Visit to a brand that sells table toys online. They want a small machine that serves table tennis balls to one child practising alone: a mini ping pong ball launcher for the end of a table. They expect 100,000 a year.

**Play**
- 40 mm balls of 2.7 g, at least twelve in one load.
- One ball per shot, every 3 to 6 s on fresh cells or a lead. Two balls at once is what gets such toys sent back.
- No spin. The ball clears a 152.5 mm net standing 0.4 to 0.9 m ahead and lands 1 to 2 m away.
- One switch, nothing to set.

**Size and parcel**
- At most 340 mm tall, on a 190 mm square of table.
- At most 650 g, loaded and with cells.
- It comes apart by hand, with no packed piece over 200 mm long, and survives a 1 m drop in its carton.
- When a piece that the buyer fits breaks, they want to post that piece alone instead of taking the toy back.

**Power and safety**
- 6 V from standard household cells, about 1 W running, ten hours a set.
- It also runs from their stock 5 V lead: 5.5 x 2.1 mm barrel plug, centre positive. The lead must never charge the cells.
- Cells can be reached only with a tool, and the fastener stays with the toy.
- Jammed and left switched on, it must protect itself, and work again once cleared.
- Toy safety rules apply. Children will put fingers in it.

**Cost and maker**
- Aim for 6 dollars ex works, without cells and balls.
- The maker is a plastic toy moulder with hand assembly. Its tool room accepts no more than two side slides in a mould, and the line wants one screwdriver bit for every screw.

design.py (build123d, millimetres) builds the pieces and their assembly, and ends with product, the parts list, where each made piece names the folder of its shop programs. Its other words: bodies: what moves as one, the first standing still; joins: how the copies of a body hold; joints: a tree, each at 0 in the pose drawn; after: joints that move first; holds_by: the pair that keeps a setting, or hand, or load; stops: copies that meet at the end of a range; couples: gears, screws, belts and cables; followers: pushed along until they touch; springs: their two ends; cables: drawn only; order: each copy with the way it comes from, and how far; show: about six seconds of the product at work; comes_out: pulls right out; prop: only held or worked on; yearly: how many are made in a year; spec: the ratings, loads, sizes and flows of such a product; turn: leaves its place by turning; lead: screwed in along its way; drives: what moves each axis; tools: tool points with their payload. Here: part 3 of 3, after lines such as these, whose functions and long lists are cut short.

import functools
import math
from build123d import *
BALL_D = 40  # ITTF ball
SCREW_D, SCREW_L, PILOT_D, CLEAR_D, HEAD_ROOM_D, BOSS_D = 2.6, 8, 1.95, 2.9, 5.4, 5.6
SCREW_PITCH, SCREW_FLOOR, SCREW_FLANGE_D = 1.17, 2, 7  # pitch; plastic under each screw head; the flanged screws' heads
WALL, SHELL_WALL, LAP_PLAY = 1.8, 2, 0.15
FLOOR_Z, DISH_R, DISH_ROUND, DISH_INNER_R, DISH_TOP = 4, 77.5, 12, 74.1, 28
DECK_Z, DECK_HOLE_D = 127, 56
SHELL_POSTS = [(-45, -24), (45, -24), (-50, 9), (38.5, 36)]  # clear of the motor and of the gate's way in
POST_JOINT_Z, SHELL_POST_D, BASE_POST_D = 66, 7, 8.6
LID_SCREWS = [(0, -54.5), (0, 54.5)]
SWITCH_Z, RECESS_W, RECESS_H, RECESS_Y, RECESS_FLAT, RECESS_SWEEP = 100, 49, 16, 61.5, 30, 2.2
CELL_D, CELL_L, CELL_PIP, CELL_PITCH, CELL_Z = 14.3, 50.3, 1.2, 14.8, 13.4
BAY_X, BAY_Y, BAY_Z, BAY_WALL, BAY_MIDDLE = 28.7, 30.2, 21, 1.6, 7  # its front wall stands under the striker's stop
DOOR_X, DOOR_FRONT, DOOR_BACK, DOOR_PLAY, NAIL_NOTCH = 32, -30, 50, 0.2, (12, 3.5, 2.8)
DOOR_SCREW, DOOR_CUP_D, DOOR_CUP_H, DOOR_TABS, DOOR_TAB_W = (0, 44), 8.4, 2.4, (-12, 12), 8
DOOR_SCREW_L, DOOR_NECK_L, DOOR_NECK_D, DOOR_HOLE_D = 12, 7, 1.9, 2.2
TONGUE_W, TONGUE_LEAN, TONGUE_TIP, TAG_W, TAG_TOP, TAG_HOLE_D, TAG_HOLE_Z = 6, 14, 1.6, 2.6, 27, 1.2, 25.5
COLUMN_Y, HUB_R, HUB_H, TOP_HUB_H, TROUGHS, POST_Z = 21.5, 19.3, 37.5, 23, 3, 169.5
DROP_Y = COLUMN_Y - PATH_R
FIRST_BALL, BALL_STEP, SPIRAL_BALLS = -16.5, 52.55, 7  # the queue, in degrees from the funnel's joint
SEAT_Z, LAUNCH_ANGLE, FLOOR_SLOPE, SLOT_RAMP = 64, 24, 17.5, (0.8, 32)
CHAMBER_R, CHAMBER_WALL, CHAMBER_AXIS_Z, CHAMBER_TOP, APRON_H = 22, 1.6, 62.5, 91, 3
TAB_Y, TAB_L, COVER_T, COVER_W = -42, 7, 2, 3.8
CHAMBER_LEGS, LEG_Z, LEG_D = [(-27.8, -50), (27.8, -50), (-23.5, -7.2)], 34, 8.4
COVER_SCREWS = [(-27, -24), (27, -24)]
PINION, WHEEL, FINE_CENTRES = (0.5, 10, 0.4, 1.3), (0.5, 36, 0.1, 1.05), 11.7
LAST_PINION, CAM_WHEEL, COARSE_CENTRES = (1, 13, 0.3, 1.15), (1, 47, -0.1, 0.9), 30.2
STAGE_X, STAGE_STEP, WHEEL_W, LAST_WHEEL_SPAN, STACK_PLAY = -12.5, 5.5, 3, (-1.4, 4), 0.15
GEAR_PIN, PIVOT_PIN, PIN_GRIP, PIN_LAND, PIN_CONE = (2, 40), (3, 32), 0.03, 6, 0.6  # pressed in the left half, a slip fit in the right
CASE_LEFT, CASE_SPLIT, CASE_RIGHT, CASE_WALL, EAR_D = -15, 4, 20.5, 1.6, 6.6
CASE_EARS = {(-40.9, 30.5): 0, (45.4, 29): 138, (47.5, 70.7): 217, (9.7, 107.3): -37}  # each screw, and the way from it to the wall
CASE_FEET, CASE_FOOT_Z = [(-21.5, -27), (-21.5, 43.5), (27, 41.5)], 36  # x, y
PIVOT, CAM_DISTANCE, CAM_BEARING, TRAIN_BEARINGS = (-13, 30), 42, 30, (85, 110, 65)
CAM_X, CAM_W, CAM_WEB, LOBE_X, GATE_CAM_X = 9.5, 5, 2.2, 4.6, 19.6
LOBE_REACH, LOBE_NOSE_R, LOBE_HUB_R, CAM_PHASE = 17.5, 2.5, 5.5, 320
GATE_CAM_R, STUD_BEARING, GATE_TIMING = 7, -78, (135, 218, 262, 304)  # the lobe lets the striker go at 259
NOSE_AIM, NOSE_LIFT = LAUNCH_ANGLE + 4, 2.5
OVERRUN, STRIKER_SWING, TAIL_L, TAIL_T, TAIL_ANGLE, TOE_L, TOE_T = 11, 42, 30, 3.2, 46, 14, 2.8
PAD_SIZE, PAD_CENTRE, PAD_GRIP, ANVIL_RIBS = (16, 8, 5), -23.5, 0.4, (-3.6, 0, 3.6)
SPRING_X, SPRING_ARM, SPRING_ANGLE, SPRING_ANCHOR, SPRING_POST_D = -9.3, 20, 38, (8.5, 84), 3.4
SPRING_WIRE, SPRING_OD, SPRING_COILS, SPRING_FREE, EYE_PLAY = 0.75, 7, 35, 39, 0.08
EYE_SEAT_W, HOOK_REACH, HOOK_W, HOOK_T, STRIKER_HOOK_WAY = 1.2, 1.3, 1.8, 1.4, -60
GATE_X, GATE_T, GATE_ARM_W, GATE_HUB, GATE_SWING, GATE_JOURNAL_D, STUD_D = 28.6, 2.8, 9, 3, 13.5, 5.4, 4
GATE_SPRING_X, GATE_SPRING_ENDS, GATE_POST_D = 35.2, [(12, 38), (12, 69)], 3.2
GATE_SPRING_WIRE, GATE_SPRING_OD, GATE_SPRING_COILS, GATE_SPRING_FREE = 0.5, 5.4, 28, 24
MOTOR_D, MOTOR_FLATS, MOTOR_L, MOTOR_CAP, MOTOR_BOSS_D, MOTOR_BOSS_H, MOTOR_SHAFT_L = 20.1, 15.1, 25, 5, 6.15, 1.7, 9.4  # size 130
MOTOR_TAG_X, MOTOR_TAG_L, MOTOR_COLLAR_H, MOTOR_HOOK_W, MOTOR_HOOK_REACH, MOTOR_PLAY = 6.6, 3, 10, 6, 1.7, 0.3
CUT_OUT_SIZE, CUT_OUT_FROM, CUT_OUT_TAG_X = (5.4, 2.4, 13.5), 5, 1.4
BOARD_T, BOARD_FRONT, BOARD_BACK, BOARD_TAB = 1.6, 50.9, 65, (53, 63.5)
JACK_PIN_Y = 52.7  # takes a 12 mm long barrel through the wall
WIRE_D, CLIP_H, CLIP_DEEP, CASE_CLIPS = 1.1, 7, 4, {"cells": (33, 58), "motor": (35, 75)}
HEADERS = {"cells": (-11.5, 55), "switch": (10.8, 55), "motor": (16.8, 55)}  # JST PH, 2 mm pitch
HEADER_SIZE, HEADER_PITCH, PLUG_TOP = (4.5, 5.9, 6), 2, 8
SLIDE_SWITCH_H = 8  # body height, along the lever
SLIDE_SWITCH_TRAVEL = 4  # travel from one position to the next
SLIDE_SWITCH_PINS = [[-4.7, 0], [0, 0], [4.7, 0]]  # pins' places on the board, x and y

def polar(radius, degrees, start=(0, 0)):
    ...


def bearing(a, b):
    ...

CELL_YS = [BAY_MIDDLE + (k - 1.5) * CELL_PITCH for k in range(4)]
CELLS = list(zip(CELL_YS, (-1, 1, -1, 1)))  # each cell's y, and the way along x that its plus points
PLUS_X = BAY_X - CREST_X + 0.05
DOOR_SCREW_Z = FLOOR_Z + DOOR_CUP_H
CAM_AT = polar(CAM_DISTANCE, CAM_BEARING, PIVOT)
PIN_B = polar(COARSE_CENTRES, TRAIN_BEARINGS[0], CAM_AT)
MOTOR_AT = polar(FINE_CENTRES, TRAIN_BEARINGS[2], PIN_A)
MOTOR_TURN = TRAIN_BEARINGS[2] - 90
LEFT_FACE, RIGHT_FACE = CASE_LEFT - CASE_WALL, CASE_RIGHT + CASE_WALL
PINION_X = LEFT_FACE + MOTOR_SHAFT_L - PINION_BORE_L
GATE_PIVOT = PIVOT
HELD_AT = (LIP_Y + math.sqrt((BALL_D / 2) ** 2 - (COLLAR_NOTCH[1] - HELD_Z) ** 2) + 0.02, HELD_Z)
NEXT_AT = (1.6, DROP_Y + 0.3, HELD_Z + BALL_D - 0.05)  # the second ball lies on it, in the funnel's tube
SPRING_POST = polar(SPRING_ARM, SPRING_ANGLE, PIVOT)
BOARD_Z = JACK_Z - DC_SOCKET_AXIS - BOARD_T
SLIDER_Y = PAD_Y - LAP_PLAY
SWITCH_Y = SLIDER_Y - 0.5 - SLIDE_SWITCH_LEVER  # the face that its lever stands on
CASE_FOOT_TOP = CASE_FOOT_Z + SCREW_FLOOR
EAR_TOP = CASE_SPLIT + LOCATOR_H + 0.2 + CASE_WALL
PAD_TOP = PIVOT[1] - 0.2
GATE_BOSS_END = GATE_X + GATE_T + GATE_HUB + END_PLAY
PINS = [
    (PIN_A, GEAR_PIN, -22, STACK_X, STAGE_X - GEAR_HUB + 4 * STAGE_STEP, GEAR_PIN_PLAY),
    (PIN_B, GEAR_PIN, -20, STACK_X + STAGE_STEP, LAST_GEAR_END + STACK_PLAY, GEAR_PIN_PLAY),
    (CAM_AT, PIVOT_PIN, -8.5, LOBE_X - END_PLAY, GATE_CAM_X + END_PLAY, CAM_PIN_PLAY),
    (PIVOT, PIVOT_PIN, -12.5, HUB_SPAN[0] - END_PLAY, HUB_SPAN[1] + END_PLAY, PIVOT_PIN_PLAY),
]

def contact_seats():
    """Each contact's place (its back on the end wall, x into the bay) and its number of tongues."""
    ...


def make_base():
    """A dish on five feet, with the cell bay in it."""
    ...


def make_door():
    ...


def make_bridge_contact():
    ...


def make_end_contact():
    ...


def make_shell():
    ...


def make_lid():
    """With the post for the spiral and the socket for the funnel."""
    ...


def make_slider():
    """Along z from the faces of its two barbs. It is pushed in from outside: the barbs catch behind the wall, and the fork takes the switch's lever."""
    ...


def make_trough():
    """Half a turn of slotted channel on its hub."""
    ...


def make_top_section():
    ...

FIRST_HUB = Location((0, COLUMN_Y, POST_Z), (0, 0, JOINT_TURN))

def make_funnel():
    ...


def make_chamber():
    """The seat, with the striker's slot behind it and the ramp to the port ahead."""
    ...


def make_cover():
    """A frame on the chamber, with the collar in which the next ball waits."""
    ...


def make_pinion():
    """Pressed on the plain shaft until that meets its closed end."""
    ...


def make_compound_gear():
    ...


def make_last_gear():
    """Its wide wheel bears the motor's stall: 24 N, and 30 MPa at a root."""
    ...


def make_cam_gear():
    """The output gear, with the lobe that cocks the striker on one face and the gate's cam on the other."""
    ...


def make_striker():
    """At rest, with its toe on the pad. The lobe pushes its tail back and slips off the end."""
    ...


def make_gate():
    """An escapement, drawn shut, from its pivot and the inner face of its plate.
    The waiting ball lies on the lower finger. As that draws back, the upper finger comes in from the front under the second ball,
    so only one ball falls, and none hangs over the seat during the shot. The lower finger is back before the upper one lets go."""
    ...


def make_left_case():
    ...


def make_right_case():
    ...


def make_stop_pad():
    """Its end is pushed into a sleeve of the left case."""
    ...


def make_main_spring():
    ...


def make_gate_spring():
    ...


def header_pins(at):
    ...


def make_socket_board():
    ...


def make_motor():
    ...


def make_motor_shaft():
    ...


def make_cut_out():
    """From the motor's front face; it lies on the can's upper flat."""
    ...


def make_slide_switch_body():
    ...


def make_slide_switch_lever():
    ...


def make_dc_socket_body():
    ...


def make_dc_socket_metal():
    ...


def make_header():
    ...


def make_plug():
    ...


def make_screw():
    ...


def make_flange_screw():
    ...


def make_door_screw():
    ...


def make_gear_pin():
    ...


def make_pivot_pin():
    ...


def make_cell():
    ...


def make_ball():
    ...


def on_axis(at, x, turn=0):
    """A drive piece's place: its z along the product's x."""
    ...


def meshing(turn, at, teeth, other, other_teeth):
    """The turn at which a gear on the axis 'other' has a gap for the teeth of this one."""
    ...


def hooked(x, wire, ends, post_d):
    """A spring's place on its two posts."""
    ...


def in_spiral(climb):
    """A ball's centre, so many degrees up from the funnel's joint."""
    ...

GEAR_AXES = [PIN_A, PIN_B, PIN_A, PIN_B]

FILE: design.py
GEAR_TURNS = [meshing(CAM_PHASE, CAM_AT, CAM_WHEEL[1], PIN_B, LAST_PINION[1])]
for here, before in zip(GEAR_AXES[::-1], [*GEAR_AXES[-2::-1], MOTOR_AT]):
    GEAR_TURNS.insert(0, meshing(GEAR_TURNS[0], here, WHEEL[1], before, PINION[1]))
UNDER = (180, 0, 0)
SWITCH_SEAT = Plane((0, SWITCH_Y - SLIDE_SWITCH_H, SWITCH_Z), x_dir=(-1, 0, 0), z_dir=(0, 1, 0)).location
SCREWS = {
    "case": [on_axis(at, EAR_TOP) for at in CASE_EARS],
    "chamber": [Location((*at, LEG_Z + SCREW_FLOOR)) for at in CHAMBER_LEGS],
    "cover": [Location((*at, CHAMBER_TOP + COVER_T)) for at in COVER_SCREWS],
    "shell": [Location((*at, POST_JOINT_Z - SCREW_FLOOR), UNDER) for at in SHELL_POSTS],
    "lid": [Location((*at, DECK_Z + SCREW_FLOOR)) for at in LID_SCREWS],
}
FLANGE_SCREWS = [*[Location((*at, CASE_FOOT_TOP)) for at in CASE_FEET], on_axis(GATE_PIVOT, GATE_BOSS_END)]

if __name__ == "__main__":
    trough, gear, screw, flange_screw, ball, cell = make_trough(), make_compound_gear(), make_screw(), make_flange_screw(), make_ball(), make_cell()
    bridge, end, header, plug, gear_pin, pivot_pin = make_bridge_contact(), make_end_contact(), make_header(), make_plug(), make_gear_pin(), make_pivot_pin()
    hubs = [FIRST_HUB * Location((0, 0, k * HUB_H), (0, 0, 180 * k)) for k in range(TROUGHS + 1)]
    assembly = Compound(children=[
        Location() * make_base(),  # Base-1
        Location() * make_door(),  # Door-1
        Location() * make_shell(),  # Shell-1
        Location() * make_lid(),  # Lid-1
        Location() * make_funnel(),  # Funnel-1
        *[place * trough for place in hubs[:-1]],  # Trough
        hubs[-1] * make_top_section(),  # Top section-1
        Location() * make_chamber(),  # Chamber-1
        Location() * make_cover(),  # Chamber cover-1
        on_axis((0, 0), 0) * make_left_case(),  # Left case-1
        on_axis((0, 0), 0) * make_right_case(),  # Right case-1
        on_axis(MOTOR_AT, LEFT_FACE, MOTOR_TURN) * make_motor(),  # Motor-1
        on_axis(MOTOR_AT, LEFT_FACE) * make_motor_shaft(),  # Motor shaft-1
        on_axis(MOTOR_AT, LEFT_FACE, MOTOR_TURN) * make_cut_out(),  # Thermal cut-out-1
        on_axis(MOTOR_AT, PINION_X, GEAR_TURNS[0]) * make_pinion(),  # Pinion-1
        *[on_axis(GEAR_AXES[k], STAGE_X + k * STAGE_STEP, GEAR_TURNS[k + 1]) * gear for k in range(3)],  # Compound gear
        on_axis(PIN_B, STAGE_X + 3 * STAGE_STEP, GEAR_TURNS[4]) * make_last_gear(),  # Last gear-1
        on_axis(CAM_AT, CAM_X, CAM_PHASE) * make_cam_gear(),  # Cam gear-1
        *[on_axis(at, start) * gear_pin for at, size, start, *faces in PINS[:2]],  # Gear pin
        *[on_axis(at, start) * pivot_pin for at, size, start, *faces in PINS[2:]],  # Pivot pin
        on_axis(PIVOT, 0) * make_striker(),  # Striker-1
        Location((CASE_SPLIT - PAD_SIZE[0] / 2, PAD_CENTRE, PAD_TOP - PAD_SIZE[2])) * make_stop_pad(),  # Stop pad-1
        hooked(SPRING_X, SPRING_WIRE, (SPRING_POST, SPRING_ANCHOR), SPRING_POST_D) * make_main_spring(),  # Main spring-1
        on_axis(GATE_PIVOT, GATE_X) * make_gate(),  # Gate-1
        hooked(GATE_SPRING_X, GATE_SPRING_WIRE, GATE_SPRING_ENDS, GATE_POST_D) * make_gate_spring(),  # Gate spring-1
        Location((0, 0, BOARD_Z)) * make_socket_board(),  # Socket board-1
        Location((0, JACK_PIN_Y, BOARD_Z + BOARD_T), (0, 0, 180)) * make_dc_socket_body(),  # DC socket-1
        Location((0, JACK_PIN_Y, BOARD_Z + BOARD_T), (0, 0, 180)) * make_dc_socket_metal(),  # DC socket pins-1
        *[Location((*at, BOARD_Z + BOARD_T)) * header for at in HEADERS.values()],  # Header
        *[Location((*at, BOARD_Z + BOARD_T)) * plug for at in HEADERS.values()],  # Plug
        SWITCH_SEAT * make_slide_switch_body(),  # Switch-1
        SWITCH_SEAT * make_slide_switch_lever(),  # Switch lever-1
        Location((SLIDE_SWITCH_TRAVEL / 2, SLIDER_Y, SWITCH_Z), (-90, 0, 0)) * make_slider(),  # Slider-1
        *[seat * bridge for seat, tongues in contact_seats() if tongues == 2],  # Bridge contact
        *[seat * end for seat, tongues in contact_seats() if tongues == 1],  # End contact
        *[Location((plus * (PLUS_X - CELL_L), y, CELL_Z), (0, 90 * plus, 0)) * cell for y, plus in CELLS],  # Cell
        *[place * screw for places in SCREWS.values() for place in places],  # Screw
        *[place * flange_screw for place in FLANGE_SCREWS],  # Flange screw
        Location((*DOOR_SCREW, DOOR_SCREW_Z), UNDER) * make_door_screw(),  # Door screw-1
        *[Location(at) * ball for at in ((0, *HELD_AT), NEXT_AT, *(in_spiral(FIRST_BALL + k * BALL_STEP) for k in range(SPIRAL_BALLS)))],  # Ball
    ])

BLUE, WHITE, GREY, BLACK = "#1fb6ee plastic", "#ecebf2 plastic", "#67666d plastic", "#1d1c1e plastic"
MOTOR = "small brushed DC motor 130, 6 V, 9100 rpm, 0.5 A stalled"
SOCKET = "DC barrel socket 5.5 x 2.1, for boards, 24 V 2.5 A"
SWITCH = "slide switch SPDT, 12.7 x 6.9, 4 mm travel, lever 4"


X, UP = [1, 0, 0], [0, 0, 1]
LEFT, DOWN = [-1, 0, 0], [0, 0, -1]
SEAT = (DROP_Y, SEAT_Z)
DROP_R, FLIGHT = 600, 260
DROP = 2 * math.degrees(math.asin(math.dist(HELD_AT, SEAT) / 2 / DROP_R))
TRAIN = [("motor", "Pinion-1", MOTOR_AT), *[(f"gear {k + 1}", f"Compound gear-{k + 1}", GEAR_AXES[k]) for k in range(3)], ("gear 4", "Last gear-1", PIN_B), ("cam", "Cam gear-1", CAM_AT)]
STAGES = [WHEEL[1] / PINION[1]] * 4 + [CAM_WHEEL[1] / LAST_PINION[1]]
PIN_COPIES = ["Gear pin-1", "Gear pin-2", "Pivot pin-1", "Pivot pin-2"]
OPEN_AT, SHOT_AT = ((lobe - CAM_PHASE) % 360 for lobe in GATE_TIMING[1:3])  # of the cam's joint
STACK = ["Lid-1", "Trough-1", "Trough-2", "Trough-3", "Top section-1"]
CONTACTS = ["Bridge contact-1", "Bridge contact-2", "Bridge contact-3", "End contact-1", "End contact-2"]


def made(name, material, finish, **more):
    return {name: {"folder": name.lower().replace(" ", "_"), "material": material, "finish": finish, **more}}


def copies(name, count, first=1):
    return [f"{name}-{first + k}" for k in range(count)]


def screws(group):
    before = list(SCREWS)[: list(SCREWS).index(group)]
    return copies("Screw", len(SCREWS[group]), 1 + sum(len(SCREWS[g]) for g in before))


def put(names, way, travel):
    return {"put": [names] if isinstance(names, str) else names, "from": way, "travel": travel}


def hinge(name, at, **more):
    return {"name": name, "type": "hinge", "on": "frame", "moves": name, "at": [0, *at], "axis": X, **more}


def wire(colour, points, first, last):
    pulls = [(Vector(b) - Vector(a)) / math.dist(a, b) ** 2 for a, b in zip(points, points[1:])]
    ways = [first, *[list((before + after).normalized()) for before, after in zip(pulls, pulls[1:])], last]
    return {"d": WIRE_D, "finish": f"{colour} plastic", "through": [["frame", list(p), w] for p, w in zip(points, ways)]}


def lead(colour, start, way, between, header, pin):
    """A wire from its solder tag to its place in a plug."""
    return wire(colour, [start, *between, (*header_pins(HEADERS[header])[pin], BOARD_Z + BOARD_T + PLUG_TOP)], way, DOWN)


def own_thread(start, end):
    return [{"male": True, "d": SCREW_D, "pitch": -SCREW_PITCH, "from": [0, 0, -start], "to": [0, 0, -end]}]


def in_case_clip(name, layer):
    y, z = CASE_CLIPS[name]
    return [(LEFT_FACE - CLIP_H + CLIP_DEEP - (layer + 0.6) * WIRE_D, y + step, z) for step in (-1.5, 1.5)]


def motor_tag(side):
    return (LEFT_FACE - MOTOR_L - MOTOR_TAG_L, *polar(side * MOTOR_TAG_X, MOTOR_TURN, MOTOR_AT))


def cut_out_tag(side):
    middle = polar((MOTOR_FLATS + CUT_OUT_SIZE[1]) / 2, MOTOR_TURN + 90, MOTOR_AT)
    return (LEFT_FACE - CUT_OUT_FROM - CUT_OUT_SIZE[2] - MOTOR_TAG_L, *polar(side * CUT_OUT_TAG_X, MOTOR_TURN, middle))


def switch_tag(k):
    return tuple((SWITCH_SEAT * Pos(SLIDE_SWITCH_PINS[k][0], -0.2, -2.6)).position)


product = {
    "name": "Mini table tennis ball launcher",
    "yearly": 100000,
    "pieces": {
        **made("Base", "ABS", BLUE),
        **made("Door", "ABS", BLUE),
        **made("Shell", "ABS", WHITE),
        **made("Lid", "ABS", BLUE),
        **made("Funnel", "ABS", GREY),
        **made("Trough", "ABS", GREY),
        **made("Top section", "ABS", GREY),
        **made("Chamber", "ABS", BLACK),
        **made("Chamber cover", "ABS", "#6b6258 plastic"),
        **made("Left case", "ABS", "#4a3a2c plastic"),
        **made("Right case", "ABS", "#4a3a2c plastic"),
        **made("Slider", "ABS", "#9a9a9e plastic"),
        **made("Pinion", "acetal (POM)", "white plastic"),
        **made("Compound gear", "acetal (POM)", "white plastic"),
        **made("Last gear", "acetal (POM)", "white plastic"),
        **made("Cam gear", "PA6", BLACK),
        **made("Striker", "acetal (POM)", BLACK),
        **made("Gate", "acetal (POM)", BLACK),
        **made("Stop pad", "rubber NBR", "black rubber"),
        **made("Main spring", "spring steel", "steel"),
        **made("Gate spring", "spring steel", "steel"),
        **made("Bridge contact", "stainless spring steel 301", "nickel", flexible=True),
        **made("End contact", "stainless spring steel 301", "nickel", flexible=True),
        **made("Socket board", "FR4", "green"),
        "Motor": {"bought": MOTOR, "material": "steel", "finish": "zinc steel", "grams": 16.6},
        "Motor shaft": {"bought": MOTOR, "material": "steel", "finish": "steel", "grams": 0.8},
        "Thermal cut-out": {"bought": "bimetal motor protector TB02, opens at 65 C, resets itself, 24 V 2 A", "material": "pbt", "finish": "black plastic", "grams": 0.5},
        "Switch": {"bought": SWITCH, "material": "zinc steel", "finish": "zinc steel", "grams": 1.54},
        "Switch lever": {"bought": SWITCH, "material": "pom", "finish": "black plastic", "grams": 0.3},
        "DC socket": {"bought": SOCKET, "material": "pbt", "finish": "black plastic", "grams": 1.23},
        "DC socket pins": {"bought": SOCKET, "material": "brass, nickel-plated", "finish": "nickel", "grams": 0.42},
        "Header": {"bought": "JST PH header B2B-PH-K, 2 pins, 2 A", "material": "PA6", "finish": "white plastic", "grams": 0.1},
        "Plug": {"bought": "JST PH plug PHR-2, 2 pins, 2 A", "material": "PA6", "finish": "white plastic", "grams": 0.1},
        "Gear pin": {"bought": f"ISO2338 {GEAR_PIN[0]}x{GEAR_PIN[1]}"},
        "Pivot pin": {"bought": f"ISO2338 {PIVOT_PIN[0]}x{PIVOT_PIN[1]}"},
        "Screw": {"bought": f"TAPPING {SCREW_D}x{SCREW_L}"},
        "Flange screw": {"bought": f"flange-head tapping screw {SCREW_D} x {SCREW_L}, cross recess", "material": "steel", "finish": "zinc steel", "threads": own_thread(0, SCREW_L)},
        "Door screw": {"bought": f"captive tapping screw {SCREW_D} x {DOOR_SCREW_L}, necked, cross recess", "material": "steel", "finish": "zinc steel", "threads": own_thread(DOOR_NECK_L, DOOR_SCREW_L)},
        "Cell": {"bought": "CELL AA", "grams": 23},
        "Ball": {"bought": "table tennis ball 40 mm", "material": "ABS", "finish": "#ffae3c plastic", "grams": 2.7, "prop": True},
    },
    "bodies": {
        "frame": ["Base-1"],
        "motor": ["Motor shaft-1", "Pinion-1"],
        **{name: [copy] for name, copy, at in TRAIN[1:]},
        "striker": ["Striker-1"],
        "gate": ["Gate-1"],
        "switch": ["Slider-1", "Switch lever-1"],
        "ball": ["Ball-1"],
    },
    # The contacts hold by their barbs, the pad and the switch are shut in the gear case, and the first trough keeps the funnel down.
    "joins": [
        ["Pinion-1", "Motor shaft-1", "press"],
        ["Motor-1", "Left case-1", "snap"],
        ["Thermal cut-out-1", "Motor-1", "glue"],  # with heat-conducting epoxy
        *[[pin, "Left case-1", "press"] for pin in PIN_COPIES],
        ["Slider-1", "Shell-1", "snap"],  # its barbs keep it in the slot, and it stays free to slide
        *[[upper, lower, "press"] for lower, upper in zip(STACK, STACK[1:])],  # tapered spigots that a hand pushes home and pulls apart
        *[[copy, "Socket board-1", "solder"] for copy in ("DC socket-1", *copies("Header", 3))],  # by their pins
        *[[plug, header, "press"] for plug, header in zip(copies("Plug", 3), copies("Header", 3))],  # a friction lock that a hand undoes
    ],
    "joints": [
        *[hinge(name, at) for name, copy, at in TRAIN],
        hinge("striker", PIVOT, range=[-STRIKER_SWING, 0]),
        hinge("gate", GATE_PIVOT, range=[-GATE_SWING - 0.5, 0]),
        {"name": "switch", "type": "slide", "on": "frame", "moves": "switch", "at": [0, SWITCH_Y, SWITCH_Z], "axis": X, "range": [-SLIDE_SWITCH_TRAVEL, 0], "holds_by": ["Switch lever-1", "Switch-1"]},
        {
            "name": "ball", "type": "turn-slide", "on": "frame", "moves": "ball", "holds_by": "load", "comes_out": True,
            "at": [0, *polar(DROP_R, bearing(HELD_AT, SEAT) + 90 - DROP / 2, HELD_AT)], "axis": [0, *polar(1, 180 - LAUNCH_ANGLE)], "about": X,
            "range": {"turn": [0, DROP], "slide": [0, FLIGHT]}, "after": {"cam": OPEN_AT, "ball.turn": DROP},
        },
    ],
    "stops": [
        {"joint": "striker", "at": 0, "between": ["Striker-1", "Stop pad-1"]},
        {"joint": "ball.turn", "at": DROP, "between": ["Ball-1", "Chamber-1"]},
        *[{"joint": "switch", "at": at, "between": ["Switch lever-1", "Switch-1"]} for at in (-SLIDE_SWITCH_TRAVEL, 0)],
    ],
    "couples": [{"follows": fast[0], "drive": slow[0], "ratio": -ratio, "between": [fast[1], slow[1]]} for fast, slow, ratio in zip(TRAIN, TRAIN[1:], STAGES)][::-1],
    "followers": [
        {"joint": "striker", "between": ["Striker-1", "Cam gear-1"], "toward": 1},
        {"joint": "gate", "between": ["Gate-1", "Cam gear-1"], "toward": 1},
    ],
    "springs": [
        {"copy": "Main spring-1", "from": ["striker", [SPRING_X, *SPRING_POST]], "to": ["frame", [SPRING_X, *SPRING_ANCHOR]]},
        {"copy": "Gate spring-1", "from": ["gate", [GATE_SPRING_X, *GATE_SPRING_ENDS[0]]], "to": ["frame", [GATE_SPRING_X, *GATE_SPRING_ENDS[1]]]},
    ],
    # Five greased spur stages give 607:1 at 60%: a shot every 4.2 s on cells, and every 5.1 s on 5 V. The speed is that at the cams' greatest
    # load, 0.12 N m; at the rated torque it is 45 deg/s. The spring is cocked from 3.1 to 8 N and gives up 0.05 J before the hit:
    # the ball leaves at about 4.6 m/s, rises to 250 mm, clears a 152.5 mm net from 0.3 to 1.1 m away and lands at about 1.5 m.
    "drives": [{"joint": "cam", "by": ["Motor-1", "Motor shaft-1"], "rated": 0.35, "peak": 0.7, "speed": 74}],
    "tools": [{"on": "Striker-1", "at": [0, *polar(BALL_D / 2, -NOSE_AIM, SEAT)], "payload_kg": 0.0027}],
    # One rail: 6 V from four AA cells, or 5 V from a lead whose plug cuts the cells off; 0.16 A at most running, 0.5 A stalled, on 26 AWG wire.
    # Cells -> plug 1 -> fuse F1 -> socket's pin -> fuse F2 -> plug 2 -> slide switch -> plug 3 -> thermal cut-out -> motor, with a capacitor and a diode at plug 3.
    # The resettable fuses hold 0.35 A and answer a short; a stalled motor warms its can, and the cut-out on the can opens at 65 C.
    # The red lead goes to the tag that turns the cam forward. The switch is the only stop; there is no controller and no sensor.
    "cables": [
        lead("red", (-BAY_X, CELL_YS[0], TAG_TOP), [-0.6, 0, 0.8], [(-34, -7, 36), (-27, 12, 51), *in_case_clip("cells", 0), (-19, 44.5, 68), (-14.5, 50, 75), (-11.7, 55.5, 72.5)], "cells", 1),
        lead("black", (-BAY_X, CELL_YS[3], TAG_TOP), UP, [(-31, 20, 42), (-26, 20, 54), *in_case_clip("cells", 1), (-21, 44, 62), (-17.5, 49, 71), (-12.5, 53, 70)], "cells", 0),
        lead("red", switch_tag(1), DOWN, [(1, 45, 90), (7, 53, 79)], "switch", 1),
        lead("red", switch_tag(2), DOWN, [(-3, 45.5, 88), (6, 51.5, 76)], "switch", 0),
        lead("red", cut_out_tag(1), LEFT, [(-46, 35, 110), (-51, 34, 100), (-46, 26, 86), (-29, 19, 79), *in_case_clip("motor", 0), (-14, 47, 80), (0, 55, 84), (12.5, 56, 77)], "motor", 1),
        wire("red", [cut_out_tag(-1), (-49, 29, 113), (-54, 25, 110), (-51, 21.5, 106), motor_tag(-1)], LEFT, X),
        lead("black", motor_tag(1), [-0.3, -0.3, -0.9], [(-43, 28, 85), (-31, 21, 76), *in_case_clip("motor", 1), (-16, 48, 77), (0, 57.5, 80), (13, 53.5, 74)], "motor", 0),
    ],
    # Each spring is stretched on to its second post, and the user rolls the balls in at the top of the finished spiral.
    "order": [
        {"group": "motor", "steps": [{"put": ["Motor-1", "Motor shaft-1"]}, put("Thermal cut-out-1", [0, *polar(1, MOTOR_TURN + 90)], 10)]},
        {"group": "board", "steps": [{"put": ["Socket board-1"]}, put(["DC socket-1", "DC socket pins-1"], UP, 10), put(copies("Header", 3), UP, 10)]},
        {"group": "striker", "steps": [
            {"put": ["Striker-1"]},
            {"put": ["Main spring-1"], "path": [[0, *polar(HOOK_REACH, STRIKER_HOOK_WAY - 15)], [-15, 0, 0]]},
        ]},
        {"group": "drive", "steps": [
            {"put": ["Left case-1"]},
            put(PIN_COPIES, X, 45),
            put("@motor", LEFT, 45),
            put("Pinion-1", X, 45),  # the press backs the motor's shaft from behind
            put("Stop pad-1", X, 30),
            *[put(copy, X, 45) for name, copy, at in TRAIN[1:4]],
            put("@striker", X, 45),
            put("Last gear-1", X, 45),
            put("Cam gear-1", X, 45),
            put(["Switch-1", "Switch lever-1"], X, 35),
            put("Right case-1", X, 45),
            put(screws("case"), X, 35),
        ]},
        {"put": ["Base-1"]},
        put(CONTACTS, DOWN, 35),
        put("@drive", UP, 60),
        put(copies("Flange screw", 3), UP, 90),
        put("Chamber-1", UP, 90),
        put(screws("chamber"), UP, 90),
        put("Chamber cover-1", UP, 40),
        put(screws("cover"), UP, 40),
        put("Gate-1", X, 90),
        put("Flange screw-4", X, 60),
        put("Gate spring-1", X, 70),
        put("@board", [0, 1, 0], 35),
        put(copies("Plug", 3), UP, 70),
        put("Shell-1", UP, 120),
        put(screws("shell"), DOWN, 80),
        put("Slider-1", [0, 1, 0], 20),
        put("Lid-1", UP, 30),
        put(screws("lid"), UP, 60),
        put(copies("Cell", 4), DOWN, 30),
        {"put": ["Door-1"], "turn": {"at": [0, DOOR_FRONT, FLOOR_Z + WALL], "axis": X, "angle": -25}, "path": [[0, *polar(5, -25)], [0, 0, -20]]},
        {**put("Door screw-1", DOWN, 25), "lead": SCREW_PITCH, "at": [*DOOR_SCREW, 0]},  # it cuts its way through the door once
        put("Funnel-1", UP, 60),
        {"put": ["Ball-1"], "path": [[0, DROP_Y - HELD_AT[0], 10], [0, 0, 100]]},
        put("Ball-2", UP, 70),
        put("Trough-1", UP, 60),
        *[put(copy, UP, 70) for copy in copies("Ball", 4, 3)],
        put("Trough-2", UP, 60),
        *[put(copy, UP, 70) for copy in copies("Ball", 3, 7)],
        *[put(copy, UP, 60) for copy in STACK[3:]],
    ],
    "show": [
        {"move": {"switch": -SLIDE_SWITCH_TRAVEL}, "seconds": 0.8},
        {"move": {"cam": OPEN_AT - 58}, "seconds": 2.7, "steady": True},
        {"move": {"cam": OPEN_AT, "ball.turn": DROP / 3}, "seconds": 0.8, "steady": True},  # the ball sinks as the lower finger draws back
        {"move": {"cam": OPEN_AT + 10, "ball.turn": DROP}, "seconds": 0.15, "steady": True},
        {"move": {"cam": SHOT_AT - 6}, "seconds": 0.4, "steady": True},
        {"move": {"cam": 360, "ball.slide": FLIGHT}, "seconds": 0.85, "steady": True},
    ],
    "spec": {"grams": 560, "size": [150, None, 305], "volts": 6, "watts": 1},
}
